Heavy machine shops move dies, castings and machine parts between bays where no rails can be laid and the crane doesn't reach. They need a battery-driven transfer cart that runs on the bare concrete floor, carries the load on a flat deck and is driven by one person who walks clear of it. People work close by, so it must stop at once from either end.

It works indoors at 5 to 40 °C, in dust and oil mist. It charges from the plants' 48 V chargers, whose two-pole 175 A plugs have two pilot contacts. EN 1175 and EN 62485-3 apply. Sales are 30 a year.

The maker is a medium-sized steel fabricator with cutting, forming, welding, machining, painting and assembly. It buys castings, forgings, mouldings, extrusions, drives and electrical gear from the usual trade suppliers.

| Target | Limit |
|---|---|
| Payload | 50 t, centre within 150 mm of the deck's middle |
| How loads stand | flat base, or four feet of 200 x 200 mm, 800 mm or more apart, anywhere |
| Clear deck | at least 3.5 x 2.2 m |
| Overall | at most 4.5 x 2.8 m |
| Deck height | at most 850 mm |
| Ground clearance | at least 80 mm |
| Own mass | at most 7.5 t, for the service crane |
| Speed, loaded | at least 12 m/min |
| Driving time, loaded | 4 h a charge |
| Floor | one wheel up to 15 mm out of the plane of the rest; falls up to 2 %; friction 0.6 |
| Turning | on the spot, loaded, within an 8 m circle |
| Works cost | at most 35,000 EUR |

**Design reasoning**

**What 50 t does to four wheels**

I allow 6.5 t for the cart, so 56.5 t stands on the floor. The drive axle lies 1200 mm ahead of the deck's middle and the caster swivels 1468 mm behind it, with 210 mm of trail.

- Drive wheel, casters trailing back: 56.5 × 1678/2878 / 2 = 16.5 t. A load 150 mm aside adds 490 kN × 0.15/1.88 = 39 kN, which makes 200 kN.
- Caster, forks swung forward: 56.5 × 1200/2458 / 2 = 13.8 t. With the load 150 mm back it is about 150 kN.
- Near the worst for one caster, its fork pointing inward and the other outward: 277 kN × 860/1300 = 183 kN.

**Keeping both driven wheels on a bad floor**

| Option | At the brief's limits | Result |
|---|---|---|
| Sprung casters | a 10 % load change over 15 mm means 0.9 kN/mm, so 135 kN sinks 150 mm | deck height wanders |
| Linked hydraulic cylinders | no sag, but pump, hoses and leaks | costs more |
| Casters on a rocking beam | no sag, no power | chosen |

The beam rocks freely 2° each way, so the frame stands on three points. A caster 15 mm out of plane tilts it 15/1300 = 0.7°, or 15/880 = 1.0° with both forks turned inward. Two stops under the deck end its travel. Level switches bar travel from about 1.2 to 1.7°.

**Turning 50 t on the spot**

Steered drive bogies need slewing rings and steering drives that scrub a loaded tyre at 0.6 × 162 kN × 0.0625 m = 6 kN m each. Two fixed wheels at different speeds need neither, and the cost limit favours them. They must swing the casters round instead.

A twin caster with independent 160 mm wheels scrubs at about 0.6 × 125 × 0.04 = 3 kN m, so 14.3 kN at its trail turns it. Starting a turn takes (2 × 14.3 × 2.67 + 2 × 6)/1.88 × 0.28 + 1.55 = 14.7 kN m a wheel. One 320 mm wheel in each caster would double the scrub and ask about 26 kN m. So the casters are twins.

**Drive train**

| At each drive wheel | Torque |
|---|---|
| Rolling, 2 % of 554 kN | 1550 N m |
| Rolling up a 2 % fall | 3100 N m |
| Reversal, swinging the casters | 5550 N m |
| Starting a turn on the spot | 14,700 N m |
| Starting a turn uphill from across a 2 % fall, load 150 mm back | about 18,000 N m |
| Drive: rated / peak | 6250 / 19,300 N m |
| Brake, 32 × 200 | 6400 N m |

A 5.5 kW motor gives 35 N m, and 110 at peak, through a ratio of 200. At 176 the peak would be 17,000 N m, about 1000 short of the turn uphill. The reducer and its shrink disc are good for 20,000 N m. A chain on a 300 mm sprocket would pull 129 kN on the shaft, so the reducer's hollow shaft is clamped straight on the wheel shaft. An in-line motor with its brake takes 512 of the 545 mm between the reducer's face and the centre line. A bevel stage therefore turns it along the cart.

An 800 mm arm takes the reaction: 19,300/0.8 = 24 kN on a rubber bush, or 5.7 MPa over 44 x 96 mm. At peak the 100 mm shaft seat bears 98 MPa of torsion.

**Wheels under a 740 mm deck**

Polyurethane tyres spare the concrete. Drive tyres of 560 x 250 bear 162,000/(560 × 250) = 1.16 N/mm², or 1.43 at 200 kN. Caster tyres of 450 x 160 bear up to 183,000/(2 × 450 × 160) = 1.27. The drive tyre runs 28 mm under the tie that crosses its arch.

**A frame that needs no large boring mill**

The deck is 12 mm plate. A solid slab stiff enough alone would break the mass limit. Two 15 mm webs on each side, 513 mm deep, do the work: even a point load in the middle gives 220 kN × 1.47 m = 324 kN m, or about 125 MPa in the four webs alone.

Bores for the wheel bearings, cut in a 4 m weldment, would need a large machine. Instead, angle-shaped housings bolt into bent saddles, and 2.5 mm shims are ground to suit each welded saddle.

With both forks pointing outward, the beam's moment is 138 kN × 0.86 m = 119 kN m. At the pivot hole its webs and plates then bear about 220 MPa. With the forks swung forward, the front end of its pin takes 300 kN × 698/975 = 215 kN, and the pin bears 215 kN × 79 mm / 97,000 mm³ = 175 MPa.

**A battery under a load-bearing lid**

Lithium would be lighter, but mass has room and money hasn't, so 24 sealed lead-acid cells (672 kg) give 48 V and 480 Ah. The side girders bar a drawer, so the pack lifts out through a hatch that must carry a foot of 123 kN. A 20 mm plate with 40 x 60 ribs bears about 200 MPa where two ribs share the foot. That is an even quarter of the load: with feet 800 mm apart and the centre 150 mm off toward one, it takes 490 × (0.5 + 106/800)² = 196 kN and the hatch about 320 of 345 MPa, so its ribs must be worked out again before release. Vents of 474 cm² lead out at the rear, against 28 × 0.05 × 24 × 8 = 270 required at 8 A of gassing current.

**Materials and processes at 30 a year**

| Pieces | Material | Process and what it asks |
|---|---|---|
| Side plates, inner webs, front and rear plates, front beam, bulkhead | S235 | laser; flat outlines, windows cut in |
| Deck, hatch, joists, other cross beams, levelling beam's plates | S355 | laser or sawn; welded |
| Pivot blocks | S355 | flame cut, bored loose, welded on a mandrel |
| Lifting blocks | S355 | sawn, drilled and tapped; welded |
| Wheel cores, bearing housings | cast steel | sand cast; draft, stock on seats |
| Shafts, kingpins, pin, axles | 42CrMo4 | pre-hardened bar, turned or ground |
| Spacers, sleeves, shaft end plates | C45 | turned |
| Pivot bushes | phosphor bronze | turned |
| Control box and door | DC01, 2 mm | laser and fold |
| Bus bars | copper | laser |

No piece needs a press tool or a metal mould; the castings need only patterns. Motors, reducers, tyres, bearings, cells and switchgear are bought.

**Control, cables and grease**

The operator carries a radio handset. A pendant would tie him close to the load. Stop buttons at both ends, the handset's stop and both brake-release switches act through a safety relay on the contactor and the spring brakes. The charger's pilot contacts bar driving on the lead.

Battery leads are 70 mm² and motor phases 35 mm², in cleats on a tray between front beam and cross beam. Slack hoses bring grease from the rear plate to the swivels.

**Building and servicing it**

The frame is welded deck down, painted and turned over. Each drive is built on the bench with its ground shims, lifted into its saddles and bolted. The beam goes in with its casters, and its pin slides in from the rear, where it also draws out. Then come the control box, the battery, its plugs and the hatch.

The cart is lifted by four M36 swivel eyes, screwed through the deck into blocks welded under it against the side plates. Any two must carry 7.5 t, so each eye is rated for 7.5/2/cos 45° = 5.3 t or more. The eyes go with the cart, but aren't among the model's pieces yet. Slings from the lugs under the overhang would bear on the deck's edge, and a cut sling drops the cart. Those lugs serve only to turn the bare frame over in the works, with edge protectors.

**Check against the brief**

| Target | Verdict |
|---|---|
| Payload 50 t | pieces worked out above stay below yield (235 MPa for S235, 345 for S355, at least 500 for 42CrMo4); fatigue of the welds at the levelling beam's pivot to be worked out, once the buyer says how many loads a day; proof load to be tested |
| Four feet anywhere | missed: see below |
| Clear deck | met, 4.0 x 2.5 m, eye bolt and swivel eyes unscrewed |
| Overall | met, about 4.04 x 2.5 m over the keys |
| Deck height | met, 740 mm; ribs over the casters will raise it, with 110 mm to spare |
| Ground clearance | met, about 104 mm at the door's hinge pin |
| Own mass | 6 t aimed at, about 6.5 t estimated without the deck's ribs and deeper joists; to be added up again with them, and weighed |
| Speed | met, 1500/200 × π × 0.56 = 13 m/min |
| Driving time | 4 kW × 4 h = 16 of 23 kWh, but lead-acid should give only 80 %, or 18 kWh, and gives less at 5 °C; to be worked out from the cells' cold capacity, then tested |
| Floor 15 mm out of plane | to be tested: at 1.0° of tilt the beam's web still covers half of a level switch's face, where 3 mm higher it would cover a third and might bar travel, so the switches need a height adjustment, which the model lacks; and a bump under one wheel of a twin puts up to 2.5 N/mm² on its tyre |
| Falls of 2 % | holding and straight travel met: brakes hold 46 kN against 11; to be tested for a turn on the spot from across the fall to uphill with the load 150 mm back, which asks about 18 kN m of the 110 × 200 × 0.88, or about 19,300 N m, as under a tenth is spare and the reducer's maker must confirm the 0.88 for a start |
| Turning | circle met, 6.9 m; torque to be tested: with the load 150 mm back, a start takes about 15.7 of the 19.3 kN m |
| Charger | plug and pilot contacts met; the circuit is laid out for 60 A and fused at 100 A, so stronger chargers must be set down; the buyer is asked for their current, which fuse and leads must then suit if the cells take it, and for their charging curve, which must be one for sealed cells, as one for wet cells would overcharge them |
| Stop from either end | a button at each end; stopping distance to be tested |
| Dust, oil mist, 5 to 40 °C | to be tested |
| EN 1175, EN 62485-3 | vent area met up to 474/(28 × 0.05 × 24) = 14 A of gassing current, to be checked against the buyer's charging curve; the rest to be tested |
| Works cost | not costed; served by lead-acid cells, fixed drive wheels, saddles with shims and no press tools |

Weak spots I accept, save where a change is named:

- A foot on bare deck between webs bends the 12 mm plate past yield (over a 380 mm gap, 61 kN × (190 - 50) mm on a 300 mm strip is over 1,100 MPa). Ribs and deeper joists must go under all bare deck, clear of the vents, their pitch and depth worked out with hinged ends; at 2° of rock the bolts on the swivel caps leave only 18 mm under the plate, so the deck must rise, to 850 mm at most, and all this comes out of the spare 1 t. Until then feet must stand on the hatch, over webs or full-depth beams, or on packers that span from one of these to the next.
- Joists under two feet bear about 295 MPa, and only if their welded ends hold them. With hinged ends it is 295 × 1470/1135 = 380 MPa, past yield, so the deeper joists are needed here too.
- The tyres are loaded above usual catalogue values, which assume 4 to 6 km/h. This cart runs below 1. Their maker must confirm 1.43 N/mm² on the drive tyres, and 1.27 and 2.5 on the casters', at that speed, or wider tyres must be fitted.
- At a floor friction of 0.8, or about 0.75 with the load 150 mm back, turning uses the whole peak torque. If that turn goes uphill from across a 2 % fall, about 0.65 is enough.
- The wheel castings may shrink at the roots of their webs. The first ones get an ultrasonic test.

The model that follows doesn't have the higher deck with its ribs and joists yet. They hold up its release, and so do the hatch's ribs until they are worked out again, and the charging circuit until the chargers' current and curve are known.

design.py (build123d, millimetres) builds the pieces and their assembly, and ends with product, the parts list, where each made piece names the folder of its shop programs. Its other words: bodies: what moves as one, the first standing still; joins: how the copies of a body hold; joints: a tree, each at 0 in the pose drawn; after: joints that move first; holds_by: the pair that keeps a setting, or hand, or load; loose: taken away before the rest moves; stops: copies that meet at the end of a range; loops: pins that close a linkage; couples: gears, screws, belts and cables; rolls: how it runs on the floor; cables: drawn only; order: each copy with the way it comes from, and how far; show: about six seconds of the product at work; comes_out: pulls right out; along: threaded on before the wire is fixed; carries: the load of its use; yearly: how many are made in a year; spec: the ratings, loads, sizes and flows of such a product; drives: what moves each axis; tools: tool points with their payload; unit: two parts of one bought reducer or screw. Part 1 of 4:

FILE: design.py
"""Trackless battery transfer cart, 50 t: a welded deck on two driven wheels and two casters under a levelling beam."""
import math

from build123d import *


# Deck and skirts. The control end is -x.
DECK_L, DECK_W, DECK_Z = 4000, 2500, 740
PLATE_T, WEB_T, RIB_T, FORK_T = 12, 15, 20, 25
UNDER_Z = DECK_Z - PLATE_T
SKIRT_Z = 215
END_X = DECK_L / 2 - 10
INNER_X = END_X - PLATE_T
SIDE_Y = 1145
FASCIA_H, FASCIA_T = 140, 10
FASCIA_Y = DECK_W / 2 - 10 - FASCIA_T  # inner face
FASCIA_Z = UNDER_Z - FASCIA_H
OPENING_W, OPENING_Z = 680, 515
WINDOW, WINDOW_Y, WINDOW_Z = 80, 490, 415
LUG_X, LUG_HOLE = 1200, 50
LIFT_BLOCK, LIFT_HOLE = (80, 80, 60), 39  # for M36 swivel eyes; any two carry the cart
LIFT_X, LIFT_Y = 1100, SIDE_Y - WEB_T - LIFT_BLOCK[1] / 2
NAME_L, NAME_H, NAME_Z, NAME_T = 190, 100, 665, 1
RATING_L, RATING_H = 330, 70
HATCH, HATCH_X = 900, 200
HATCH_GAP = 2
HATCH_T, HATCH_RIB = 20, (HATCH - 10, 40, 60)
HATCH_Z = DECK_Z - HATCH_T
DECK_HOLE, DECK_HOLE_X, DECK_HOLE_Y = 25, 700, 540
VENT, VENT_YS, HATCH_VENT_YS = (100, 80), (330, 505, 680), (0, 215, 400, 600)

# Drive axle: angle housings in right-angled saddles, as on a crane's end carriage.
AXLE_X, WHEEL_Y = -1200, 940
TYRE_D, CORE_D, TYRE_W = 560, 470, 250  # with 50 t a tyre bears 1.0 to 1.15 N/mm2 of diameter x width, at under 1 km/h
AXLE_Z = TYRE_D / 2
HOUSING_S, HOUSING_W = SIDE_Y - WHEEL_Y, 90  # middle of each housing from the middle of the wheel
SEAT, SADDLE_R, SADDLE_W, SADDLE_LEG = 138, 25, 120, 255
SHIM_STOCK, SHIM_T = 3, 2.5
SADDLE_IN = SEAT + SHIM_T
SADDLE_OUT = SADDLE_IN + WEB_T
EAR_BOLT, EAR_END, EAR_T, EAR_HOLE, SADDLE_HOLE = 170, 215, 45, 25, 26
DOUBLER_W, RIB_AT, RIB_L = 320, -50, 200
COVER_D, COVER_T, COVER_PCD, COVER_BOLTS = 272, 12, 240, 6
WEB_Y = WHEEL_Y - HOUSING_S  # inner face of the inner web
BEARING = (110, 200, 69.8)  # 23222
BEARING_IN, BEARING_OUT = HOUSING_S - BEARING[2] / 2, HOUSING_S + BEARING[2] / 2
SPIGOT = (HOUSING_W - BEARING[2]) / 2
HUB_BORE, COLLAR_D, SEAL_D, SEAL_W = 115, 130, 160, 12
WHEEL_KEY = (32, 18, 200, 11)  # DIN 6885: width, height, length, depth in the shaft
END_PLATE_T = 14
REDUCER_Y, REDUCER_D, RATIO = 545, 340, 200  # the mounting face looks toward the wheel, so the torque arm bends the shaft little
HOLLOW_D, HOLLOW_HUB, HOLLOW_L, HOLLOW_NOSE, SHRINK_Z = 100, 140, 180, 115, 30
REDUCER_S = REDUCER_Y - WHEEL_Y
HOLLOW_IN, HOLLOW_OUT = REDUCER_S + HOLLOW_NOSE - HOLLOW_L, REDUCER_S + HOLLOW_NOSE
MOTOR_X, MOTOR_IN, MOTOR_PCD = 170, 300, 215  # IEC flange FF215, from the axle and from the reducer's face
MOTOR_Y = REDUCER_Y - MOTOR_IN
MOTOR_L, FAN_Z, PHASE_OUT, SIGNAL_OUT = 370, 90, 156, 180
PHASE_ENTRY, SIGNAL_ENTRY, ENTRY_UP = (110, 150, 190), (220, 242), 80  # cable entries of the terminal box
ARM_L, ARM_PCD, ARM_BUSH, EYE_D, EYE_L = 800, 300, (25, 80, 104), 110, 96
ARM_Y = REDUCER_Y + RIB_T / 2

# Beams under the deck.
FRONT_BEAM_X, BAY_HALF = -1640, 456
BEAM_XS = (HATCH_X - BAY_HALF - PLATE_T / 2, HATCH_X + BAY_HALF + PLATE_T / 2)
BEAM_WINDOW, BEAM_WINDOW_Z = (560, 180), 440
JOIST_XS, JOIST_T, BEARER_T = (-1290, -950, -610), 8, 6
ARCH_HALF = DOUBLER_W + 10  # a diaphragm on either side of each drive wheel takes its side force
DIAPHRAGM_XS = (AXLE_X - ARCH_HALF, AXLE_X + ARCH_HALF, BEAM_XS[0], HATCH_X, BEAM_XS[1])
GIRDER_W, GIRDER_X = SIDE_Y - 2 * WEB_T - WEB_Y, AXLE_X + ARCH_HALF - PLATE_T / 2
FLANGE_W, BEARER_Y = 80, 360
LEDGE, LEDGE_L, LEDGE_H = 30, 60, 50  # short ledges leave the vents open
HATCH_RIB_YS = (-320, -110, 110, 320)
TRAY_Z = SKIRT_Z - PLATE_T
BRACKET, BRACKET_T, BRACKET_HOLES, BRACKET_AT = 80, 6, 29, 45
BRACKET_Z = WINDOW_Z + WINDOW / 2 - 2
REAR_STOP_Y, REAR_STOP_Z = 850, 600
REAR_WINDOW_R = 12  # the rear plate carries a pivot block, so its windows have well rounded corners
ISOLATOR_Y, ISOLATOR_Z, ISOLATOR_HOLES, ISOLATOR_PAD = 620, 300, 104, (130, 60)  # behind the front plate, its handle at the skirt's edge
FITTING_Y, FITTING_Z, FITTING_HOLES = 580, 330, 150  # receiver and alarm
GROMMET_D, REAR_WAY, BULKHEAD_WAY = 30, (680, 540), (240, 690)
P_CLIP_PITCH, P_CLIP_Z, P_CLIP_UP, P_CLIP_OUT = 500, 614, 14, 5

# Levelling beam and casters. With 50 t a twin scrubs at 3 kN m, so on its long trail 14 kN swing it round.
SWIVEL_X, SWIVEL_Y, TRAIL = 1468, 650, 210
CASTER_D, CASTER_CORE_D = 450, 370
CASTER_W = 160  # with 50 t a tyre bears 0.8 to 0.95 N/mm2 of diameter x width
TWIN = CASTER_W / 2 + 5  # the middle of each wheel from the middle of the fork
CASTER_Z = CASTER_D / 2
PIVOT_Z, PIVOT_D, ROCK = 425, 100, 2
BLOCK_T, BLOCK_HALF = 45, INNER_X - SWIVEL_X
BULKHEAD_X = SWIVEL_X - BLOCK_HALF - WEB_T  # face toward the battery
TUBE_D, TUBE_BORE, BUSH_L, BUSH_FLANGE, END_PLAY = 160, 120, 100, 10, 3
TUBE_L = 2 * (BLOCK_HALF - BLOCK_T - BUSH_FLANGE) - END_PLAY
TUBE_INSIDE, SEAT_L, SEAT_RELIEF = TUBE_BORE - 10, BUSH_L + 5, 4
PIN_OUT = 30
PIN_L = END_X - 1 - BULKHEAD_X + PIN_OUT
BEAM_HALF, BEAM_W, BEAM_LOW, BEAM_HIGH = SWIVEL_Y + 180, 330, 102, 222  # heights above the pivot
BELLY_R, HAUNCH_R = 100, 250  # of the beam's webs; the forks swing just under the haunches
# The beam rocks freely, so the frame stands on three points, and an uneven floor changes no wheel's load, empty or laden.
# The 50 t stand with their centre within 150 mm of the deck's middle; however the casters point, the lighter drive wheel then keeps 95 kN.
# It would lift with them 0.53 m aside, or 0.6 m back and 0.3 m aside: the deck then leans on a rock stop, and a level switch bars travel.
LEVEL_Y, LEVEL_TRIP, LEVEL_D, LEVEL_L, LEVEL_GAP = 780, 1.7, 18, 65, 5  # each sees the beam's web, which has left its face at 1.7 degrees
LEVEL_Z = PIVOT_Z + BEAM_HIGH + LEVEL_D / 2 - round(LEVEL_Y * math.sin(math.radians(LEVEL_TRIP)))
GREASE_Y, GREASE_Z, GREASE_BLOCK, GREASE_HOSE, STUD_L = 1000, 620, (50, 50, 25), 9, 36  # each swivel is greased by a hose from the rear plate
BAY_BEAM_Z, BAY_SPAN = 560, BEAM_W + 2 * FORK_T + 20  # a beam under the deck on either side of the levelling beam
PIVOT_RIB_Y, PIVOT_RIB_H, PIVOT_RIB_NECK, PIVOT_RIB_R, SLOT_PLAY = 120, 220, 70, 60, 2  # two ribs brace the pivot blocks against the casters' push and pull
STOP_H = 65
STOP_Y = ((UNDER_Z - STOP_H - PIVOT_Z) * math.cos(math.radians(ROCK)) - BEAM_HIGH) / math.sin(math.radians(ROCK))
FORK_Z, FORK_TOP_T, FORK_IN, FORK_FRONT, FORK_BACK = 468, 40, CASTER_W + 15, -130, TRAIL + 80
KINGPIN_Z = FORK_Z + FORK_TOP_T
KINGPIN_PCD, KINGPIN_BOLTS, KINGPIN_H, PILOT_D, KINGPIN_FLANGE, LOWER_Z = 115, 10, 161, 60, 190, 20
LOWER_BEARING, SWIVEL_BEARING, CUP_Z = (150, 225, 48), (130, 200, 45), 94  # 32030 X and 32026 X back to back; heights above the fork
BOSS_D, BOSS_LOW, BOSS_HIGH, CAP_PCD, CAP_T, STUD_Z = 280, 6, 165, 240, 6, 80
CASTER_BEARING, CONE_S, CASTER_SEAL_S = (80, 125, 29), CASTER_W / 2 - 17.5, CASTER_W / 2 - 14  # 32016 X; from the middle of its wheel
CUP_S = CONE_S - CASTER_BEARING[2]
LAND_D = 100  # the lands of the caster's seals
KEEPER_L, KEEPER_H, KEEPER_T, KEEPER_HOLES, KEEPER_BITE = 130, 40, 18, 90, 10
FORK_OUT = FORK_IN + FORK_T
TUBE_PLAY, BOSS_PLAY, EYE_PLAY = 2, 1, 0.4  # in laser-cut holes; rolled tube and bosses are tacked against one side of theirs
OUTRIGGER_XS = (*DIAPHRAGM_XS, SWIVEL_X)

# Battery: 24 valve-regulated DIN traction cells in one chain. Nothing but steel stands out from its tray.
CELL, CELL_POST, CELL_PITCH, CELL_ROWS, CELL_COLUMNS = (198, 119, 402), 420, 120, 6, 4
POST_X = (CELL[0] + 1 - CELL_PITCH) / 2
TRAY, TRAY_T = (807, 731, 400), 5
FOOT, FOOT_T, FOOT_X, FOOT_HOLE = 50, 5, 300, 27
LINK_T = 4
POST_Z = TRAY_Z + TRAY_T + CELL_POST
FUSE_REACH, FUSE_H, LUG_L, LUG_T, LUG_UP = 50, 18, 32, 3, 10  # a fuse on each end post, with the lead's lug on top
LEAD_Y, LEAD_Z = (CELL_ROWS - 1) / 2 * CELL_PITCH - FUSE_REACH, POST_Z + FUSE_H + LUG_UP
LEAD_PLUG_X, LEAD_PLUG_L = 0, 70
FUSE_BODY, BOOT_T, BOOT_H, BOOT_L, BOOT_GRIP = (28, 32), 2, 24, 48, 14
TRAY_LUG_X, TRAY_LUG_Z, TRAY_LUG_T, LID_T = 275, 650, 8, 3

# Control box.
BOX_W, BOX_H, BOX_D, BOX_T, BOX_Z = 600, 400, 200, 2, 305
DOOR_D, DOOR_GAP, FRAME_W = 16, 4, 25
BOX_FRONT = -END_X + DOOR_D + DOOR_GAP
BOX_BACK = BOX_FRONT + BOX_D
BOX_TOP = BOX_Z + BOX_H / 2
CONTROL_XS, CONTROL_UP = (-190, -95, 0, 95, 190), 95  # key, stop, selector, speed, gauge
LOCK_AT = (-255, -15)
HINGE_IN, HINGE_R, HINGE_T, HINGE_PIN, HINGE_PIN_L, HINGE_PLAY = 8, 4.5, 8, 5, 12, 1.2
HINGE_X, HINGE_Y, HINGE_EYE = -END_X + HINGE_IN, -BOX_W / 2 + HINGE_IN, HINGE_PIN - 0.02
DOORWAY, LIP_R, LIP_H, SEAL_T = (BOX_W - 2 * FRAME_W, BOX_H - 2 * FRAME_W), 5, 14, 6  # the lip presses 2 into the door's foam
DOOR_OPEN, STAY_DOOR, STAY_BOX, STAY_POST_H, STAY_T, STAY_BAR = 95, (3, 110), (24, 170), 40, 3, 120  # the stay's pins, from the hinge
HANGER_Y, HANGER_L, HANGER_W, HANGER_T, HANGER_HOLES = 220, 180, 120, 8, 80
# On the mounting plate, x runs to the right as seen through the door and y is the height above the floor.
PANEL, PANEL_Y, PANEL_T, STANDOFF = (540, 290), 280, 8, 14
PANEL_X = BOX_BACK - BOX_T - PANEL_T
# The plate lies on the back wall in heat paste, screwed through it to a finned sink behind each controller: 60 W raise a controller by 30 K.
COOLER, COOLER_BASE, COOLER_FINS, COOLER_HOLES = (160, 180, 83), 15, 16, (130, 130)
CONTROLLER_X, CONTROLLER_HOLES, PHASE_PITCH = 193, (134, 94), 40
PHASE_Y, PLUS_Y, MINUS_Y, PLUS_H, MINUS_H, BAR_W, BAR_T = 385, 350, 315, 66, 78, 20, 4
FUSE_X, FUSE_PITCH, FUSE_EAR, CONTACTOR_X, CONTACTOR_EAR, BLOCK_X, BLOCK_PITCH = -70, 60, 19, 20, 32, 80, 40
CONTACTOR_Y = (PHASE_Y + PLUS_Y) / 2
RAIL_X, RAIL_Y, RAIL_L, RAIL_HOLES = -79, 200, 382, 260
RAIL_WIDTHS = CLIP_W, CONVERTER_W, BREAKER_W, PLC_W, RELAY_W, STRIP_W, CLIP_W = 8, 40, 18, 94, 22.5, 190, 8  # side by side from the left
RAIL_XS = [RAIL_X - sum(RAIL_WIDTHS) / 2 + sum(RAIL_WIDTHS[:k]) + width / 2 for k, width in enumerate(RAIL_WIDTHS)]
CONVERTER_X, BREAKER_X, PLC_X, RELAY_X, STRIP_X = RAIL_XS[1:-1]
BOARD, BOARD_AT, BOARD_HOLES, BOARD_T = (130, 90), (185, 205), (120, 80), 2
BOARD_INPUTS, BOARD_OUTPUTS, TERMINAL_Y = (-42, -26, -10, 12, 36), (-42, -18, 6, 30), 41  # screw terminals along the long edges
POWER_Z, SIGNAL_Z = 468, 272  # rows of glands
PHASE_XS = [x + k * PHASE_PITCH for x in (-CONTROLLER_X, CONTROLLER_X) for k in (-1, 0, 1)]
BATTERY_XS = (CONTACTOR_X, BLOCK_X + BLOCK_PITCH / 2)
CHARGE_XS = (FUSE_X - FUSE_PITCH / 2, BLOCK_X - BLOCK_PITCH / 2)
POWER_XS = (*PHASE_XS, *CHARGE_XS, *BATTERY_XS)
SIGNAL_XS = [22 * (k - 3.5) for k in range(9)]
BATTERY_CABLE, PHASE_CABLE, SIGNAL_CABLE = 16, 13, 6
LEAD_LANES = (-110, BATTERY_XS[1])  # of the battery's plus and minus on the cable tray
DUCT_W, DUCT_T, DUCT_Z = 600, 2, POWER_Z - BATTERY_CABLE / 2
CLEAT_L, CLEAT_H, CLEAT_XS, CLEAT_HOLES = 540, 30, (-1450, -1080), 510
DUCT_X0, DUCT_X1 = FRONT_BEAM_X + PLATE_T / 2, BEAM_XS[0] - PLATE_T / 2
HANDSET_AT, HANDSET_TURN = (-1800, 275), -18

# Metric fasteners: pitch, across flats, head height, nut height.
METRIC = {3: (0.5, 5.5, 2, 2.4), 4: (0.7, 7, 2.8, 3.2), 5: (0.8, 8, 3.5, 4.7), 6: (1, 10, 4, 5.2), 8: (1.25, 13, 5.3, 6.8), 10: (1.5, 16, 6.4, 8.4),
          12: (1.75, 18, 7.5, 10.8), 16: (2, 24, 10, 14.8), 24: (3, 36, 15, 21.5)}
CLEAR, CLINCH = {6: 6.6, 12: 13.5, 16: 17.5}, {3: 4.2, 6: 8.7}  # clearance holes to ISO 273; holes for clinch nuts and standoffs
SIDES = (-1, 1)
CUT = Mode.SUBTRACT
UPRIGHT = (Align.CENTER, Align.CENTER, Align.MIN)


# Features that many pieces share. Each works on the part or sketch being built.
def rod(d, z0, z1, mode=Mode.ADD):
    with Locations((0, 0, min(z0, z1))):
        Cylinder(d / 2, abs(z1 - z0), align=UPRIGHT, mode=mode)


def slab(length, width, z0, z1, at=(0, 0), mode=Mode.ADD):
    with Locations((*at, min(z0, z1))):
        Box(length, width, abs(z1 - z0), align=UPRIGHT, mode=mode)


def hexagon(flats, z0, z1):
    with Locations((0, 0, min(z0, z1))):
        add(Solid.extrude(Face(Wire.make_polygon([Vector(flats / math.sqrt(3), 0).rotate(Axis.Z, 60 * k) for k in range(6)])), (0, 0, abs(z1 - z0))))


def tapped(d, depth, z=0, way=-1):
    """A blind metric thread, drilled three pitches deeper."""
    rod(d, z, z + way * depth, CUT)
    rod(tap_drill(d), z, z + way * (depth + 3 * METRIC[d][0]), CUT)


def tap_drill(d):
    return {8: 6.8, 12: 10.2}.get(d, round(d - METRIC[d][0], 1))


def field(x0, x1, y0, y1, mode=Mode.ADD):
    with Locations(((x0 + x1) / 2, (y0 + y1) / 2)):
        Rectangle(x1 - x0, y1 - y0, mode=mode)


def holes(d, *spots):
    with Locations(*spots):
        Circle(d / 2, mode=CUT)


def rims(part, *spots):
    """The circular edges about the Z axis at these (diameter, z)."""
    return [e for e in part.edges().filter_by(GeomType.CIRCLE) if any(abs(2 * e.radius - d) < 0.01 and (e.arc_center - Vector(0, 0, z)).length < 0.01 for d, z in spots)]


def corners(span, at=(0, 0)):
    return [(at[0] + i * span[0] / 2, at[1] + j * span[1] / 2) for i in SIDES for j in SIDES]


def pair(span, y=0, x=0):
    return [(x + s * span / 2, y) for s in SIDES]


def ring_of(pcd, count, start=0):
    return [(pcd / 2 * math.cos(math.radians(start + 360 * k / count)), pcd / 2 * math.sin(math.radians(start + 360 * k / count))) for k in range(count)]


def facing(origin, z_dir, x_dir=None):
    return Plane(origin=origin, x_dir=x_dir or ((0, 1, 0) if z_dir[0] else (1, 0, 0)), z_dir=z_dir).location


def flat_bar(length, width, height):
    with BuildPart() as bar:
        slab(length, width, 0, height)
    return bar.part


def bush(bore, outside, length, edge=0):
    with BuildPart() as ring:
        rod(outside, 0, length)
        rod(bore, 0, length, CUT)
        if edge:
            chamfer(ring.edges().filter_by(GeomType.CIRCLE), edge)
    return ring.part


def channel(length, width, height, wall):
    """A channel along X, its back on z = 0."""
    with BuildPart() as section:
        slab(length, width, 0, height)
        slab(length, width - 2 * wall, wall, height, mode=CUT)
    return section.part


def angle_bar(length, leg, wall):
    """An angle along X, its heel on the axis and its legs toward +Y and +Z."""
    with BuildPart() as section:
        slab(length, leg, 0, wall, (0, leg / 2))
        slab(length, wall, 0, leg, (0, wall / 2))
    return section.part


def folded_channel(length, width, height, t, r):
    with BuildPart() as sheet:
        slab(length, width, 0, height)
        fillet(sheet.edges().filter_by(Axis.X).group_by(Axis.Z)[0], r + t)
        slab(length, width - 2 * t, t, height, mode=CUT)
        fillet(sheet.edges().filter_by(Axis.X).filter_by_position(Axis.Z, t - 0.1, t + 0.1), r)
    return sheet.part


SEAM = 0.5


def folded_pan(length, width, height, t):
    """A pan open toward +Z, bent at a radius of t; the long walls lap the short ones and the corner seams are welded."""
    with BuildPart() as sheet:
        slab(length, width, 0, height)
        fillet(sheet.edges().group_by(Axis.Z)[0], 2 * t)
        slab(length - 2 * t, width - 2 * t, t, height, mode=CUT)
        fillet(sheet.edges().filter_by_position(Axis.Z, t - 0.01, t + 0.01), t)
        with Locations(*corners((length, width))):
            slab(4 * t, 4 * t, 0, 2 * t, mode=CUT)
        with Locations(*corners((length, width - 2 * t - SEAM))):
            slab(4 * t, SEAM, 0, height, mode=CUT)
    return sheet.part


# The welded frame. Upright plates are drawn flat, with y as the height above the floor.
def saddle_notch():
    """What a web loses to its saddle, with a window for each housing nut; the axle is the origin."""
    with BuildSketch() as notch:
        with Locations(Rot(0, 0, 45)):
            with Locations((SADDLE_OUT - 400, SADDLE_OUT - 400)):
                RectangleRounded(800, 800, SADDLE_R + WEB_T)
            with Locations((-EAR_BOLT, SADDLE_OUT), Location((SADDLE_OUT, -EAR_BOLT), 90)):
                RectangleRounded(80, 132, 12)
    return notch.sketch


def make_deck_plate():
    with BuildPart() as plate:
        with BuildSketch():
            RectangleRounded(DECK_L, DECK_W, 3)
            with Locations((HATCH_X, 0)):
                RectangleRounded(HATCH + 2 * HATCH_GAP, HATCH + 2 * HATCH_GAP, 10 + HATCH_GAP, mode=CUT)
            holes(DECK_HOLE, (DECK_HOLE_X, -DECK_HOLE_Y), (DECK_HOLE_X, DECK_HOLE_Y))
            holes(LIFT_HOLE, *corners((2 * LIFT_X, 2 * LIFT_Y)))
        extrude(amount=PLATE_T)
    return plate.part


def make_hatch_plate():
    with BuildPart() as plate:
        with BuildSketch():
            RectangleRounded(HATCH, HATCH, 10)
            holes(12, (0, 0))
        extrude(amount=HATCH_T)
    return plate.part


def make_hatch_rib():
    """The ribs key the hatch: a quarter turn wrong they stand on the high ledges, 50 above the terminal covers."""
    return flat_bar(*HATCH_RIB)


def end_outline():
    Polygon((-SIDE_Y, SKIRT_Z), (SIDE_Y, SKIRT_Z), (FASCIA_Y, FASCIA_Z), (FASCIA_Y, UNDER_Z), (-FASCIA_Y, UNDER_Z), (-FASCIA_Y, FASCIA_Z), align=None)


def make_front_plate():
    with BuildPart() as plate:
        with BuildSketch():
            end_outline()
            with Locations((0, SKIRT_Z)):
                RectangleRounded(OPENING_W, 2 * (OPENING_Z - SKIRT_Z), 3, mode=CUT)
            with Locations(*pair(2 * WINDOW_Y, WINDOW_Z)):
                RectangleRounded(WINDOW, WINDOW, 2, mode=CUT)
        extrude(amount=PLATE_T)
    return plate.part


def vents(ys):
    """Notches in a plate's upper edge, on both sides of the centre line."""
    with Locations(*[(y, UNDER_Z) for y in sorted({s * y for y in ys for s in SIDES})]):
        RectangleRounded(VENT[0], 2 * VENT[1], 15, mode=CUT)


def make_rear_plate():
    with BuildPart() as plate:
        with BuildSketch():
            end_outline()
            with Locations(*pair(2 * WINDOW_Y, WINDOW_Z), (REAR_STOP_Y, REAR_STOP_Z)):  # for sensors, flashers and the stop button
                RectangleRounded(WINDOW, WINDOW, REAR_WINDOW_R, mode=CUT)
            vents(VENT_YS)
            holes(PIVOT_D + 6, (0, PIVOT_Z))  # the pivot pin is drawn out this way
            holes(30, *pair(2 * GREASE_Y, GREASE_Z))  # the swivels' grease nipples lie sunk in these
        extrude(amount=PLATE_T)
    return plate.part


def notched_plate(x0, x1, t):
    notch = saddle_notch()
    with BuildPart() as plate:
        with BuildSketch():
            field(x0, x1, SKIRT_Z, UNDER_Z)
            with Locations((AXLE_X, AXLE_Z)):
                add(notch, mode=CUT)
        extrude(amount=t)
    return plate.part


def make_side_plate():
    return notched_plate(-INNER_X, INNER_X, WEB_T)


def make_inner_web():
    return notched_plate(-INNER_X, BULKHEAD_X, WEB_T)


def make_doubler():
    """Half of the patch round a saddle; the axle is the origin."""
    notch = saddle_notch()
    with BuildPart() as plate:
        with BuildSketch():
            field(RIB_T / 2, DOUBLER_W, SKIRT_Z - AXLE_Z, UNDER_Z - AXLE_Z)
            add(notch, mode=CUT)
        extrude(amount=PLATE_T)
    return plate.part


def make_saddle():
    with BuildPart() as saddle:
        with BuildSketch() as section:
            field(-SADDLE_LEG, SADDLE_OUT, -SADDLE_LEG, SADDLE_OUT)
            fillet(section.vertices().sort_by_distance((SEAT, SEAT))[0], SADDLE_R + WEB_T)
            field(-SADDLE_LEG, SADDLE_IN, -SADDLE_LEG, SADDLE_IN, CUT)
            fillet(section.vertices().sort_by_distance((SEAT, SEAT))[0], SADDLE_R)
        extrude(amount=SADDLE_W / 2, both=True)
        with Locations(facing((-EAR_BOLT, SADDLE_IN, 0), (0, 1, 0)), facing((SADDLE_IN, -EAR_BOLT, 0), (1, 0, 0))):
            rod(SADDLE_HOLE, 0, WEB_T, CUT)
    return saddle.part


def make_saddle_rib():
    width = SADDLE_W / 2 - PLATE_T
    with BuildPart() as plate:
        with BuildSketch():
            Polygon((0, 0), (RIB_L, 0), (RIB_L, 6), (RIB_L - 80, width), (0, width), align=None)
        extrude(amount=PLATE_T)
    return plate.part


def make_lifting_lug():
    reach, foot = FASCIA_Y - SIDE_Y, AXLE_Z + math.sqrt(2) * (SADDLE_IN - SADDLE_R) + SADDLE_R + WEB_T  # it stands on the saddle's crown
    with BuildPart() as plate:
        with BuildSketch():
            Polygon((0, foot), (SADDLE_W / 2 - 8, foot), (reach, FASCIA_Z - 20), (reach, UNDER_Z), (0, UNDER_Z), align=None)
            holes(LUG_HOLE, (reach / 2 - 2, FASCIA_Z - 16))
        extrude(amount=RIB_T)
    return plate.part


def make_lifting_block():
    """Tapped through, M36: a swivel eye is screwed in from the deck, and dirt falls out below."""
    with BuildPart() as block:
        slab(*LIFT_BLOCK[:2], 0, LIFT_BLOCK[2])
        rod(36, 0, LIFT_BLOCK[2], CUT)
    return block.part


def make_fascia():
    return flat_bar(2 * END_X, FASCIA_T, FASCIA_H)


def make_outrigger():
    return flat_bar(FASCIA_Y - SIDE_Y, PLATE_T, 120)


def cross_outline():
    field(-WEB_Y, WEB_Y, SKIRT_Z, UNDER_Z)
    with Locations((0, BEAM_WINDOW_Z)):
        RectangleRounded(*BEAM_WINDOW, 30, mode=CUT)


FITTING_SPOTS = [spot for s in SIDES for spot in pair(FITTING_HOLES, FITTING_Z, s * FITTING_Y)]


def make_front_beam():
    with BuildPart() as plate:
        with BuildSketch():
            cross_outline()
            holes(6, *FITTING_SPOTS)
        extrude(amount=PLATE_T)
    return plate.part


def make_cross_beam():
    with BuildPart() as plate:
        with BuildSketch():
            cross_outline()
            holes(GROMMET_D, *pair(2 * LEAD_Y, LEAD_Z), REAR_WAY)
        extrude(amount=PLATE_T)
    return plate.part


def make_vented_beam():
    """Behind the battery; its vents lie clear of the hatch's ribs."""
    with BuildPart() as plate:
        with BuildSketch():
            cross_outline()
            vents(HATCH_VENT_YS)
            holes(GROMMET_D, REAR_WAY)
        extrude(amount=PLATE_T)
    return plate.part


def keeper_up(d):
    """Height of a keeper's bolts above the axis of its pin."""
    return d / 2 - KEEPER_BITE + KEEPER_H / 2 + 0.3


def make_bulkhead():
    with BuildPart() as plate:
        with BuildSketch():
            field(WEB_T - SIDE_Y, SIDE_Y - WEB_T, SKIRT_Z, UNDER_Z)
            holes(PIVOT_D + 6, (0, PIVOT_Z))
            vents(VENT_YS)
            holes(GROMMET_D, BULKHEAD_WAY)
            holes(12, *pair(KEEPER_HOLES, PIVOT_Z + keeper_up(PIVOT_D)))
        extrude(amount=WEB_T)
    return plate.part


def make_diaphragm():
    with BuildPart() as plate:
        with BuildSketch():
            field(-GIRDER_W / 2, GIRDER_W / 2, SKIRT_Z + WEB_T, UNDER_Z)
            holes(120, (0, 480))
        extrude(amount=PLATE_T)
    return plate.part


def make_girder_flange():
    with BuildPart() as plate:
        with BuildSketch():
            field(GIRDER_X, BULKHEAD_X, -GIRDER_W / 2, GIRDER_W / 2)
            holes(20, (BULKHEAD_X - 100, 0))  # vent and drain
        extrude(amount=WEB_T)
    return plate.part


def make_arch_tie():
    return flat_bar(GIRDER_W, RIB_T, FASCIA_H)


def make_joist():
    return channel(2 * WEB_Y, 140, 60, JOIST_T)


def make_beam_flange():
    return flat_bar(2 * WEB_Y, FLANGE_W, PLATE_T)


def make_bay_flange():
    return flat_bar(2 * (SIDE_Y - WEB_T), 40, FORK_T)


def make_hatch_stiffener():
    return flat_bar(2 * BAY_HALF, RIB_T, FASCIA_H)


def make_hatch_ledge():
    """High ones carry the hatch's sides, low ones its ribs. They are tacked against the hatch while it lies face down in the deck."""
    return flat_bar(LEDGE_L, LEDGE, LEDGE_H)


def make_bay_beam():
    """The pair stiffens the deck over the casters, and carries the rock stops; hoses and level switches pass the rear one."""
    with BuildPart() as plate:
        with BuildSketch():
            field(WEB_T - SIDE_Y, SIDE_Y - WEB_T, BAY_BEAM_Z, UNDER_Z)
            vents(VENT_YS)
            holes(GROMMET_D, BULKHEAD_WAY, *pair(2 * GREASE_Y, GREASE_Z))
            holes(5, *pair(P_CLIP_PITCH, P_CLIP_Z))
            holes(LEVEL_D, *pair(2 * LEVEL_Y, LEVEL_Z))  # M18 x 1
            with Locations(*pair(2 * PIVOT_RIB_Y, UNDER_Z)):
                RectangleRounded(FORK_T + SLOT_PLAY, 2 * PIVOT_RIB_NECK, SLOT_PLAY / 2, mode=CUT)
        extrude(amount=RIB_T)
    return plate.part


def make_grease_block():
    """Tapped through: the nipple goes in one end and the hose in the other."""
    with BuildPart() as block:
        slab(*GREASE_BLOCK[:2], 0, GREASE_BLOCK[2])
        rod(12, 0, GREASE_BLOCK[2], CUT)
    return block.part


def make_rock_stop():
    return flat_bar(BAY_SPAN, FORK_T, STOP_H)


FOOT_BOLT_Y = TRAY[1] / 2 + FOOT_HOLE


def make_bearer():
    section = channel(BEAM_XS[1] - BEAM_XS[0] + FLANGE_W, 120, 50, BEARER_T)
    with BuildPart() as bearer:
        add(section)
        with Locations(*pair(2 * FOOT_X, FOOT_BOLT_Y - BEARER_Y)):
            rod(CLEAR[12], 0, BEARER_T, CUT)
    return bearer.part


BLOCK_SPOTS = corners((170, 200), (0, 80))  # for the screws that hold it on the mill


def make_pivot_block():
    """It is bored loose; the pair is welded in on a mandrel, and the pin's play takes up half a degree of distortion."""
    with BuildPart() as block:
        with BuildSketch():
            Polygon((-60, -110), (60, -110), (120, -50), (200, UNDER_Z - PIVOT_Z), (-200, UNDER_Z - PIVOT_Z), (-120, -50), align=None)
            holes(PIVOT_D, (0, 0))
            holes(CLAMP_D, *BLOCK_SPOTS)
        extrude(amount=BLOCK_T)
    return block.part


def make_pivot_rib():
    """It runs under the deck from block to block, welded all round in the bay beams' slots; its neck clears the levelling beam."""
    neck, reach = BAY_SPAN / 2 + 2 * RIB_T, BLOCK_HALF - BLOCK_T
    half = [(neck, UNDER_Z - PIVOT_RIB_NECK), (reach, UNDER_Z - PIVOT_RIB_H), (reach, UNDER_Z)]
    with BuildPart() as rib:
        with BuildSketch() as outline:
            Polygon(*half, *[(-x, y) for x, y in half[::-1]], align=None)
            fillet([v for v in outline.vertices() if math.isclose(abs(v.X), neck)], PIVOT_RIB_R)
        extrude(amount=FORK_T)
    return rib.part


CLEVIS_L = DUCT_X1 - AXLE_X - ARM_L


def make_clevis_lug():
    """It reaches from the beam's flange to the deck. A pair is tacked with the arm's bush bolted between them."""
    with BuildPart() as lug:
        with BuildSketch():
            Polygon((-CLEVIS_L, SKIRT_Z - AXLE_Z), (-50, SKIRT_Z - AXLE_Z), (0, -45), (44, 0), (100 - CLEVIS_L, UNDER_Z - AXLE_Z), (-CLEVIS_L, UNDER_Z - AXLE_Z), align=None)
            Circle(45)
            holes(25, (0, 0))
        extrude(amount=WEB_T)
    return lug.part


def make_window_bracket():
    section = angle_bar(70, BRACKET, BRACKET_T)
    with BuildPart() as bracket:
        add(section)
        with Locations(*pair(BRACKET_HOLES, BRACKET_AT)):
            rod(5, 0, BRACKET_T, CUT)
    return bracket.part


def make_isolator_pad():
    with BuildPart() as pad:
        slab(*ISOLATOR_PAD, 0, WEB_T)
        with Locations(*pair(ISOLATOR_HOLES)):
            rod(6, 0, WEB_T, CUT)
    return pad.part


HANGER_R = 10


def make_box_hanger():
    section = folded_channel(HANGER_W, HANGER_L, UNDER_Z - BOX_TOP, HANGER_T, HANGER_R)
    with BuildPart() as hanger:
        add(section)
        with Locations((0, -HANGER_HOLES / 2), (0, HANGER_HOLES / 2)):
            rod(CLEAR[6], 0, HANGER_T, CUT)
    return hanger.part


DUCT_SPOTS = [(x - (DUCT_X0 + DUCT_X1) / 2, s * CLEAT_HOLES / 2) for x in CLEAT_XS for s in SIDES]


def make_cable_tray():
    section = folded_channel(DUCT_X1 - DUCT_X0, DUCT_W, 30, DUCT_T, DUCT_T)
    with BuildPart() as tray:
        add(section)
        with Locations(*DUCT_SPOTS):
            rod(CLEAR[6], 0, DUCT_T, CUT)
    return tray.part


TRAY_SIGNALS = (0, 1, 2, 6, 7)  # the signal glands whose cables lie on the tray


def make_cable_cleat():
    lanes = [(x, PHASE_CABLE) for x in PHASE_XS] + [(x, BATTERY_CABLE) for x in LEAD_LANES] + [(SIGNAL_XS[k], SIGNAL_CABLE) for k in TRAY_SIGNALS]
    with BuildPart() as cleat:
        with BuildSketch():
            field(-CLEAT_L / 2, CLEAT_L / 2, 0, CLEAT_H)
            for x, d in lanes:
                with Locations((-x, 0)):
                    SlotCenterToCenter(BATTERY_CABLE, d + 1, rotation=90, mode=CUT)
        extrude(amount=RIB_T)
        with Locations(*[facing((x, 0, RIB_T / 2), (0, 1, 0)) for x, _ in pair(CLEAT_HOLES)]):
            rod(6, 0, CLEAT_H, CUT)
    return cleat.part


def name_plate(length, height):
    with BuildPart() as plate:
        with BuildSketch():
            RectangleRounded(length, height, 3)
        extrude(amount=NAME_T)
    return plate.part


def make_name_plate():
    return name_plate(NAME_L, NAME_H)


def make_rating_plate():
    return name_plate(RATING_L, RATING_H)


# The drive axle. Round pieces have z outward along the axle.
def keyway_floor(bore, key):
    return bore / 2 + key[1] - key[3] + 0.4


def hub_keyway(bore, key, z0, z1):
    slab(keyway_floor(bore, key), key[0], z0, z1, (keyway_floor(bore, key) / 2, 0), CUT)


# The wheel cores are steel castings. Their recesses stay as cast.
HUB_D, CORE_DRAFT, CORE_R = 170, 2, 12
DRIVE_RIM, CASTER_RIM = 25, 20
CORE_WEB = 32  # it lies in the middle of the wheel, where the risers can feed it
CORE_SPOTS = ring_of(HUB_D + 54, 4, 45)  # for the screws that hold a core while it is milled, as the lathe can't swing it
CUP_FIT = 0.09  # interference of a ring in its seat
TYRE_FIT = 0.1


def core_blank(d, width, rim):
    half, floor = width / 2, CORE_WEB / 2
    lean = (half - floor) * math.tan(math.radians(CORE_DRAFT))
    with BuildPart() as core:
        rod(d, -half, half)
        for s in SIDES:
            with BuildSketch(Plane.XZ) as recess:
                Polygon((HUB_D / 2, s * half), (HUB_D / 2 + lean, s * floor), (d / 2 - rim - lean, s * floor), (d / 2 - rim, s * half), align=None)
                fillet(recess.vertices().filter_by_position(Axis.Y, -floor - 1, floor + 1), CORE_R)
            revolve(axis=Axis.Z, mode=CUT)
    return core.part


def make_drive_core():
    blank, half = core_blank(CORE_D, TYRE_W, DRIVE_RIM), TYRE_W / 2
    with BuildPart() as core:
        add(blank)
        rod(HUB_BORE, -half, half, CUT)
        chamfer(rims(core, *[(d, s * half) for d in (HUB_BORE, CORE_D) for s in SIDES]), 2)
        hub_keyway(HUB_BORE, WHEEL_KEY, -half, half)
        with Locations(*CORE_SPOTS):
            rod(CLAMP_D, -half, half, CUT)
    return core.part


def tyre(outside, bore, width):
    with BuildPart() as band:
        rod(outside, -width / 2, width / 2)
        fillet(band.edges().filter_by(GeomType.CIRCLE), 12)
        rod(bore, -width / 2, width / 2, CUT)
        chamfer(rims(band, (bore, -width / 2), (bore, width / 2)), 2)
    return band.part


def make_drive_tyre():
    return tyre(TYRE_D, CORE_D - TYRE_FIT, TYRE_W)


WHEEL_SEAT, JOURNAL_D, HOLLOW_SEAT = HUB_BORE + 0.09, BEARING[0] + 0.04, HOLLOW_D - 0.03
SHAFT_IN, SHAFT_OUT, SHAFT_STEP, SHAFT_TAP, SHAFT_R = HOLLOW_IN + 2, BEARING_OUT - 1, TYRE_W / 2 - 2, 36, 1.2
HOLLOW_STEP, HOLLOW_R = HOLLOW_OUT + 4, 3


def make_drive_shaft():
    """At peak torque the reducer's seat bears 98 MPa of torsion and 40 of bending."""
    half, (key_w, key_h, key_l, key_depth) = TYRE_W / 2, WHEEL_KEY
    with BuildPart() as shaft:
        rod(HOLLOW_SEAT, SHAFT_IN, HOLLOW_STEP)
        rod(JOURNAL_D, HOLLOW_STEP, SHAFT_OUT)
        rod(COLLAR_D, -BEARING_IN, -half)
        rod(WHEEL_SEAT, -half, SHAFT_STEP)
        fillet(rims(shaft, (HOLLOW_SEAT, HOLLOW_STEP)), HOLLOW_R)
        fillet(rims(shaft, (JOURNAL_D, -BEARING_IN), (WHEEL_SEAT, -half), (JOURNAL_D, SHAFT_STEP)), SHAFT_R)
        chamfer(rims(shaft, (HOLLOW_SEAT, SHAFT_IN), (JOURNAL_D, HOLLOW_STEP), (JOURNAL_D, SHAFT_OUT), (COLLAR_D, -BEARING_IN), (COLLAR_D, -half), (WHEEL_SEAT, SHAFT_STEP)), 1)
        tapped(16, SHAFT_TAP, SHAFT_OUT)
        tapped(16, SHAFT_TAP, SHAFT_IN, 1)  # for the tailstock and a lifting eye
        with BuildSketch(Plane((HUB_BORE / 2 - key_depth, 0, 0), x_dir=(0, 0, 1), z_dir=(1, 0, 0))):
            SlotOverall(key_l, key_w)
        extrude(amount=key_h, mode=CUT)
    return shaft.part


def parallel_key(width, height, length, depth):
    with BuildPart() as key:
        with BuildSketch():
            SlotOverall(length, width)
        extrude(amount=height)
    return key.part


def make_wheel_spacer():
    return bush(BEARING[0] + 0.2, COLLAR_D, BEARING_IN - TYRE_W / 2, 1)


SPACER_BORE = BEARING[0] - 0.04  # pressed on, so that no grease creeps to the shrink disc's seat


def make_reducer_spacer():
    return bush(SPACER_BORE, COLLAR_D, -BEARING_OUT - HOLLOW_OUT, 1)


SINK_D, SINK_H = 30, 7  # head of a DIN 7991 M16


def make_end_plate():
    with BuildPart() as plate:
        rod(COLLAR_D, 0, END_PLATE_T)
        chamfer(plate.edges().filter_by(GeomType.CIRCLE), 1)
        with Locations((0, 0, END_PLATE_T)):
            CounterSinkHole(CLEAR[16] / 2, SINK_D / 2 + 1, counter_sink_angle=90)
    return plate.part


def make_end_screw():
    with BuildPart() as screw:
        rod(16, -40, 0)
        with Locations((0, 0, -SINK_H)):
            Cone(8, SINK_D / 2, SINK_H, align=UPRIGHT)
        rod(10, -5, 0, CUT)
    return screw.part


HOUSING_HOLES, HOUSING_TAP, EAR_W = ring_of(COVER_PCD, COVER_BOLTS, -45), 22, HOUSING_W - 10
CLAMP_D, CLAMP_SPOTS = 8.5, ((110, 110), (-122, 112), (112, -122))  # for the screws that hold it on the mill
NIPPLE_TAP, HOUSING_NIPPLE = 14, Rot(0, 0, 225) * facing((SEAT - 2, 0, 0), (1, 0, 0))  # it points at the floor and feeds the groove of the outer ring


def housing_outline(stock=0):
    """The two seats lie square to each other at x = SEAT and y = SEAT; each runs out into an ear."""
    top, under, corner = SEAT + stock, SEAT - EAR_T - stock, SEAT - SADDLE_R - 5 - stock
    with BuildSketch() as outline:
        Circle(SEAT - 2)
        Polygon((top, -EAR_END), (top, corner), (corner, top), (-EAR_END, top), (-EAR_END, under), (0, under), (under, 0), (under, -EAR_END), align=None)
        fillet([v for v in outline.vertices() if abs(max(v.X, v.Y) - under) < 0.01 and min(v.X, v.Y) > 1 - EAR_END], 16)
    return outline.sketch


def make_bearing_housing():
    outline, half = housing_outline(), HOUSING_W / 2
    with BuildPart() as housing:
        extrude(outline, amount=EAR_W / 2, both=True)
        rod(COVER_D - 1, -half, half)
        rod(BEARING[1], -half, half, CUT)
        with Locations(*CLAMP_SPOTS):
            rod(CLAMP_D, -half, half, CUT)
        chamfer(rims(housing, (BEARING[1], -half), (BEARING[1], half)), 1)
        with Locations(*HOUSING_HOLES):
            tapped(12, HOUSING_TAP, half)
            tapped(12, HOUSING_TAP, -half, 1)
        with Locations(facing((-EAR_BOLT, SEAT, 0), (0, 1, 0)), facing((SEAT, -EAR_BOLT, 0), (1, 0, 0))):
            rod(EAR_HOLE, -EAR_T, 0, CUT)
        with Locations(HOUSING_NIPPLE):
            tapped(12, NIPPLE_TAP)
            rod(tap_drill(12), -SEAT / 2, 0, CUT)
    return housing.part


def make_housing_shim():
    """Each is ground to the thickness and taper that its welded saddle asks for: the housing beds on both seats, and toe and camber are set. The bolt is the origin."""
    with BuildPart() as shim:
        with BuildSketch():
            field(EAR_BOLT - EAR_END, EAR_BOLT + SEAT - SADDLE_R - 5, -EAR_W / 2, EAR_W / 2)
            holes(SADDLE_HOLE, (0, 0))
        extrude(amount=SHIM_T)
    return shim.part


COVER_SPIGOT_D, COVER_POCKET_D, BLIND_FLOOR = BEARING[1] - 0.06, 180, END_PLATE_T - SPIGOT + 3


def cover_blank(spigot):
    """A cover's flange stands on z = 0; its spigot reaches down to the bearing."""
    with BuildPart() as cover:
        rod(COVER_D, 0, COVER_T)
        rod(COVER_SPIGOT_D, -spigot, 0)
        chamfer(rims(cover, (COVER_D, COVER_T), (COVER_SPIGOT_D, -spigot)), 1)
        with Locations(*ring_of(COVER_PCD, COVER_BOLTS)):
            rod(CLEAR[12], 0, COVER_T, CUT)
    return cover.part


def make_blind_cover():
    blank = cover_blank(SPIGOT - 2)  # the outer bearing floats
    with BuildPart() as cover:
        add(blank)
        rod(COVER_POCKET_D, -SPIGOT, BLIND_FLOOR, CUT)
    return cover.part


SEAL_Z = COVER_T - 4 - SEAL_W


def make_seal_cover():
    blank = cover_blank(SPIGOT - 0.1)
    with BuildPart() as cover:
        add(blank)
        rod(COVER_POCKET_D, -SPIGOT, SEAL_Z - 2, CUT)
        rod(SEAL_D, -SPIGOT, SEAL_Z + SEAL_W, CUT)
        rod(COLLAR_D + 3, -SPIGOT, COVER_T, CUT)
        chamfer(rims(cover, (SEAL_D, SEAL_Z - 2)), 1)
    return cover.part


def lip_seal(shaft, outside):
    with BuildPart() as seal:
        rod(outside, 0, SEAL_W)
        rod(outside - 8, 0, SEAL_W - 3, CUT)
        rod(shaft + 6, 2, SEAL_W)
        rod(shaft, 0, SEAL_W, CUT)
    return seal.part


def spherical_ring(outer):
    """Either ring of the spherical roller bearing; the rollers go with the inner one."""
    bore, outside, width = BEARING
    with BuildPart() as ring:
        if outer:
            rod(outside, -width / 2, width / 2)
            Sphere(90.03, mode=CUT)
        else:
            Sphere(90)
            rod(outside, 3 - width / 2, width / 2 - 3, Mode.INTERSECT)
            rod(bore + 30, -width / 2, width / 2)
            rod(bore, -width / 2, width / 2, CUT)
            chamfer(rims(ring, (bore, -width / 2), (bore, width / 2)), 2.5)
    return ring.part


def tapered_ring(size, cup):
    """Cup or cone of a tapered roller bearing; the cup's back lies on z = 0, the cone's at the full width."""
    bore, outside, width = size
    section = (outside - bore) / 2
    small, large, cup_w = outside / 2 - 0.38 * section, outside / 2 - 0.14 * section, 0.8 * width
    with BuildPart() as ring:
        if cup:
            rod(outside, 0, cup_w)
            Cone(small, large, cup_w, align=UPRIGHT, mode=CUT)
            chamfer(rims(ring, (outside, 0)), 2)
        else:
            Cone(small - 0.02, large - 0.02, cup_w, align=UPRIGHT)
            rod(outside, 0, 2.5, CUT)
            rod(bore + 0.4 * section, 0, width)
            rod(bore + 0.9 * section, 2.5, width)
            rod(bore, 0, width, CUT)
            chamfer(rims(ring, (bore, width)), 2)
    return ring.part


# Reducer and brake motor. The reducer's mounting face is z = 0, with z toward the wheel and x toward the motor.
MOTOR_AXIS = facing((0, 0, -MOTOR_IN), (1, 0, 0))
MOTOR_SPOTS = ring_of(MOTOR_PCD, 4, 45)
ARM_SPOTS, ARM_TAP, ARM_EYE = ring_of(ARM_PCD, 16), 28, ARM_BUSH[1] - CUP_FIT


def make_reducer_case():
    """A bevel box at the motor, and the planetary stages in line with the axle."""
    with BuildPart() as case:
        rod(REDUCER_D, -110, 0)
        rod(280, -210, 0)
        rod(220, -395, 0)
        chamfer(rims(case, (REDUCER_D, -110), (280, -210), (220, -395)), 10)
        with Locations(*[facing((0, s * 138, -155), (0, s, 0)) for s in SIDES]):
            hexagon(24, 0, 12)  # breather and drain plug
        with Locations(MOTOR_AXIS):
            rod(170, 0, MOTOR_X)
            rod(250, MOTOR_X - 22, MOTOR_X)
        rod(280, -95, -40, CUT)
        rod(240, -195, -40, CUT)
        rod(190, -380, -40, CUT)
        rod(HOLLOW_HUB + 0.06, -40, 0, CUT)
        with Locations(*ARM_SPOTS):
            tapped(16, ARM_TAP)
        with Locations(MOTOR_AXIS):
            rod(180, MOTOR_X - 5, MOTOR_X, CUT)
            rod(66, 0, 100, CUT)
            rod(66, MOTOR_X - 15, MOTOR_X, CUT)
            rod(50.06, 0, MOTOR_X, CUT)
            with Locations(*MOTOR_SPOTS):
                rod(12, MOTOR_X - 22, MOTOR_X, CUT)
    return case.part


def make_reducer_output():
    with BuildPart() as shaft:
        rod(HOLLOW_HUB, -94.9, HOLLOW_NOSE)
        rod(260, -94.9, -40.1)
        rod(60, 45.3 - MOTOR_IN, -90)
        rod(150, 45.3 - MOTOR_IN, 65 - MOTOR_IN)
        rod(HOLLOW_D, HOLLOW_NOSE - HOLLOW_L, HOLLOW_NOSE, CUT)
        chamfer(rims(shaft, (HOLLOW_D, HOLLOW_NOSE), (HOLLOW_HUB, HOLLOW_NOSE)), 1)
    return shaft.part


def make_shrink_disc():
    """Its screws draw two cones together, which squeeze the hollow shaft onto the drive shaft."""
    with BuildPart() as disc:
        rod(230, 0, 58)
        rod(230, 26, 32, CUT)
        rod(160, 0, 58)
        with PolarLocations(90, 10):
            rod(12, 0, 58)
            hexagon(18, 58, 65.5)
        rod(HOLLOW_HUB, 0, 58, CUT)
    return disc.part


def make_reducer_input():
    """The pinion shaft, with its sleeve for the motor; z = 0 is the motor's flange."""
    with BuildPart() as shaft:
        rod(50, -100, -8)
        rod(90, 30 - MOTOR_X, 70 - MOTOR_X)
        rod(64, 70 - MOTOR_X, 99.9 - MOTOR_X)
        rod(64, -14.9, -8)
        rod(28, -62, 0, CUT)
        slab(17.4, 8, -62, 0, (8.7, 0), CUT)
    return shaft.part

def make_motor_stator():
    with BuildPart() as motor:
        rod(250, 0, 16)
        rod(180, -4, MOTOR_L)
        with Locations(*[Rot(0, 0, a + b) for a in (0, 180, 270) for b in (-22, -11, 0, 11, 22)]):
            slab(20, 4, 50, MOTOR_L - 25, (98, 0))  # cooling ribs
        slab(2 * ENTRY_UP - 30, 115, 85, 260, (0, 137.5))  # terminal box, with entries above and below
        for zs, out, d in ((PHASE_ENTRY, PHASE_OUT, 24), (SIGNAL_ENTRY, SIGNAL_OUT, 15)):
            with Locations(*[facing((0, out, z), (1, 0, 0)) for z in zs]):
                rod(d, -ENTRY_UP, ENTRY_UP)
        rod(112, 50, MOTOR_L - 50, CUT)
        rod(30.06, -4, MOTOR_L, CUT)
        with Locations(*MOTOR_SPOTS):
            rod(14.5, 0, 16, CUT)
    return motor.part


def make_motor_rotor():
    with BuildPart() as rotor:
        rod(28, -60, 0)
        slab(7, 8, -55, -10, (13.5, 0))
        rod(30, 0, MOTOR_L)
        rod(40, 50.1, MOTOR_L - 50.1)
        rod(110, 85, MOTOR_L - 85)
        rod(24, MOTOR_L, MOTOR_L + FAN_Z + 25)
    return rotor.part


BRAKE_SPOTS = ring_of(132, 3, 90)


def make_brake_coil():
    with BuildPart() as coil:
        rod(150, 20.5, 60)
        rod(50, 20, 60, CUT)
        with Locations(*BRAKE_SPOTS):
            rod(10, 0, 21)
            rod(10, 60, 66)
        with Locations(facing((0, 0, 40), (1, 0, 0))):  # the hand release hangs down, where a hook reaches it under the skirt; it latches for towing, and then opens the release switch
            rod(10, 70, 145)
            rod(24, 140, 165)
    return coil.part


RELEASE_AT, RELEASE_BODY = (108, 0, 82), (36, 24, 40)


def make_release_switch():
    """It sits under the cowl. The hand release keeps its plunger in, and its contacts shut, only while the brake is free to close."""
    x, _, z = RELEASE_AT
    with BuildPart() as switch:
        with Locations(RELEASE_AT):
            Box(*RELEASE_BODY)
        rod(184, 0, 2 * z, CUT)
        with Locations((x, 0)):
            rod(7, 45, z)
    return switch.part


def make_brake_plate():
    with BuildPart() as plate:
        rod(150, 10.2, 20.5)
        rod(70, 0, 21, CUT)
        with Locations(*BRAKE_SPOTS):
            rod(10.2, 0, 21, CUT)
    return plate.part


def make_brake_disc():
    with BuildPart() as disc:
        rod(115, 0.1, 10.1)
        rod(44, 0.1, 25)
        rod(24, 0, 25, CUT)
    return disc.part


def make_motor_fan():
    with BuildPart() as fan:
        rod(44, FAN_Z, FAN_Z + 25)
        rod(120, FAN_Z, FAN_Z + 3)
        with PolarLocations(50, 9):
            slab(60, 3, FAN_Z, FAN_Z + 28)
        rod(24, FAN_Z, FAN_Z + 25, CUT)
    return fan.part


def make_fan_cowl():
    with BuildPart() as cowl:
        rod(184, -20, FAN_Z + 52)
        rod(180, -20, FAN_Z + 50, CUT)
        with PolarLocations(52, 12):
            slab(50, 8, FAN_Z, FAN_Z + 52, mode=CUT)
        slab(20, 11, -20, 60, (90, 0), CUT)
    return cowl.part


def make_torque_arm():
    large, small = REDUCER_D / 2, EYE_D / 2 + 20
    lean = math.asin((large - small) / ARM_L)
    dx, dy = math.sin(lean), math.cos(lean)
    with BuildPart() as arm:
        with BuildSketch():
            Circle(large)
            with Locations((ARM_L, 0)):
                Circle(small)
            Polygon((large * dx, -large * dy), (small * dx + ARM_L, -small * dy), (small * dx + ARM_L, small * dy), (large * dx, large * dy), align=None)
            holes(HOLLOW_HUB + 60, (0, 0))
            holes(CLEAR[16], *ARM_SPOTS)
            holes(EYE_D + EYE_PLAY, (ARM_L, 0))
        extrude(amount=RIB_T)
    return arm.part


def make_arm_eye():
    return bush(ARM_EYE, EYE_D, EYE_L, 1)


def make_arm_bush():
    """Its rubber bears 1.8 MPa at rated torque and 5.7 at peak."""
    bore, outside, length = ARM_BUSH
    with BuildPart() as sleeve:
        rod(outside, -EYE_L / 2, EYE_L / 2)
        rod(44, -length / 2, length / 2)
        rod(bore, -length / 2, length / 2, CUT)
    return sleeve.part


# Levelling beam: the pivot is the origin of its plates.
def make_beam_plate():
    with BuildPart() as plate:
        with BuildSketch():
            Rectangle(2 * BEAM_HALF, BEAM_W)
            holes(BOSS_D + BOSS_PLAY, *pair(2 * SWIVEL_Y + BOSS_PLAY))
        extrude(amount=RIB_T)
    return plate.part


def make_beam_sole():
    with BuildPart() as plate:
        with BuildSketch():
            Rectangle(2 * BEAM_HALF, BEAM_W)
            holes(BOSS_D + BOSS_PLAY, *pair(2 * SWIVEL_Y + BOSS_PLAY))
            holes(20, (0, 0))  # vent and drain
        extrude(amount=RIB_T)
    return plate.part


def make_beam_web():
    half = [(110, -110), (290, BEAM_LOW), (BEAM_HALF, BEAM_LOW), (BEAM_HALF, BEAM_HIGH)]
    with BuildPart() as web:
        with BuildSketch() as outline:
            Polygon(*half, *[(-x, y) for x, y in half[::-1]], align=None)
            fillet([v for v in outline.vertices() if abs(v.X) < SWIVEL_Y and v.Y > 0], HAUNCH_R)
            fillet(outline.vertices().group_by(Axis.Y)[0], BELLY_R)
            holes(TUBE_D + TUBE_PLAY, (0, TUBE_PLAY / 2))
        extrude(amount=FORK_T)
    return web.part


def make_pivot_tube():
    half = TUBE_L / 2
    with BuildPart() as tube:
        rod(TUBE_D, -half, half)
        rod(TUBE_INSIDE, -half, half, CUT)
        for s in SIDES:
            rod(TUBE_BORE, s * half, s * (half - SEAT_L), CUT)
            rod(TUBE_BORE + 1, s * (half - SEAT_L + SEAT_RELIEF), s * (half - SEAT_L), CUT)
        chamfer(rims(tube, *[(d, s * half) for d in (TUBE_D, TUBE_BORE) for s in SIDES]), 1.5)
        with Locations(facing((TUBE_D / 2, 0, 0), (1, 0, 0))):
            rod(12, -30, 0, CUT)
    return tube.part


PIN_D, PIN_LEAD = PIVOT_D - 0.4, (0.3, 8)
BUSH_OUTSIDE, BUSH_BORE = TUBE_BORE + 0.09, PIN_D + 0.23  # the bore closes by 0.08 in the tube


def make_pivot_bush():
    with BuildPart() as sleeve:
        rod(BUSH_OUTSIDE, -BUSH_L, 0)
        rod(TUBE_D - 10, 0, BUSH_FLANGE)
        rod(BUSH_BORE, -BUSH_L, BUSH_FLANGE, CUT)
        chamfer(rims(sleeve, (BUSH_OUTSIDE, -BUSH_L), (BUSH_BORE, -BUSH_L), (BUSH_BORE, BUSH_FLANGE), (TUBE_D - 10, BUSH_FLANGE)), 1)
    return sleeve.part


CASTER_AXLE_D, SLOT_W, PULLER_TAP = CASTER_BEARING[0] - 0.03, KEEPER_T + 0.5, 30


def keeper_slot(d, z):
    slab(20, d, z - SLOT_W / 2, z + SLOT_W / 2, (d / 2 - KEEPER_BITE + 10, 0), CUT)


PIN_PROFILE = [(PIN_D / 2 - PIN_LEAD[0], 0), (PIN_D / 2, PIN_LEAD[1]), (PIN_D / 2, PIN_L - PIN_LEAD[1]), (PIN_D / 2 - PIN_LEAD[0], PIN_L)]


def make_pivot_pin():
    with BuildPart() as pin:
        with BuildSketch(Plane.XZ):
            Polygon((0, 0), *PIN_PROFILE, (0, PIN_L), align=None)
        revolve(axis=Axis.Z)
        tapped(16, PULLER_TAP, PIN_L)
        keeper_slot(PIVOT_D, PIN_OUT - KEEPER_T / 2)
    return pin.part


def make_keeper():
    with BuildPart() as plate:
        with BuildSketch():
            RectangleRounded(KEEPER_L, KEEPER_H, 4)
            holes(CLEAR[12], *pair(KEEPER_HOLES))
        extrude(amount=KEEPER_T)
    return plate.part


CAP_SPOTS, CAP_TAP, BOSS_BORE = ring_of(CAP_PCD, 4, 45), 14, SWIVEL_BEARING[1] - 18
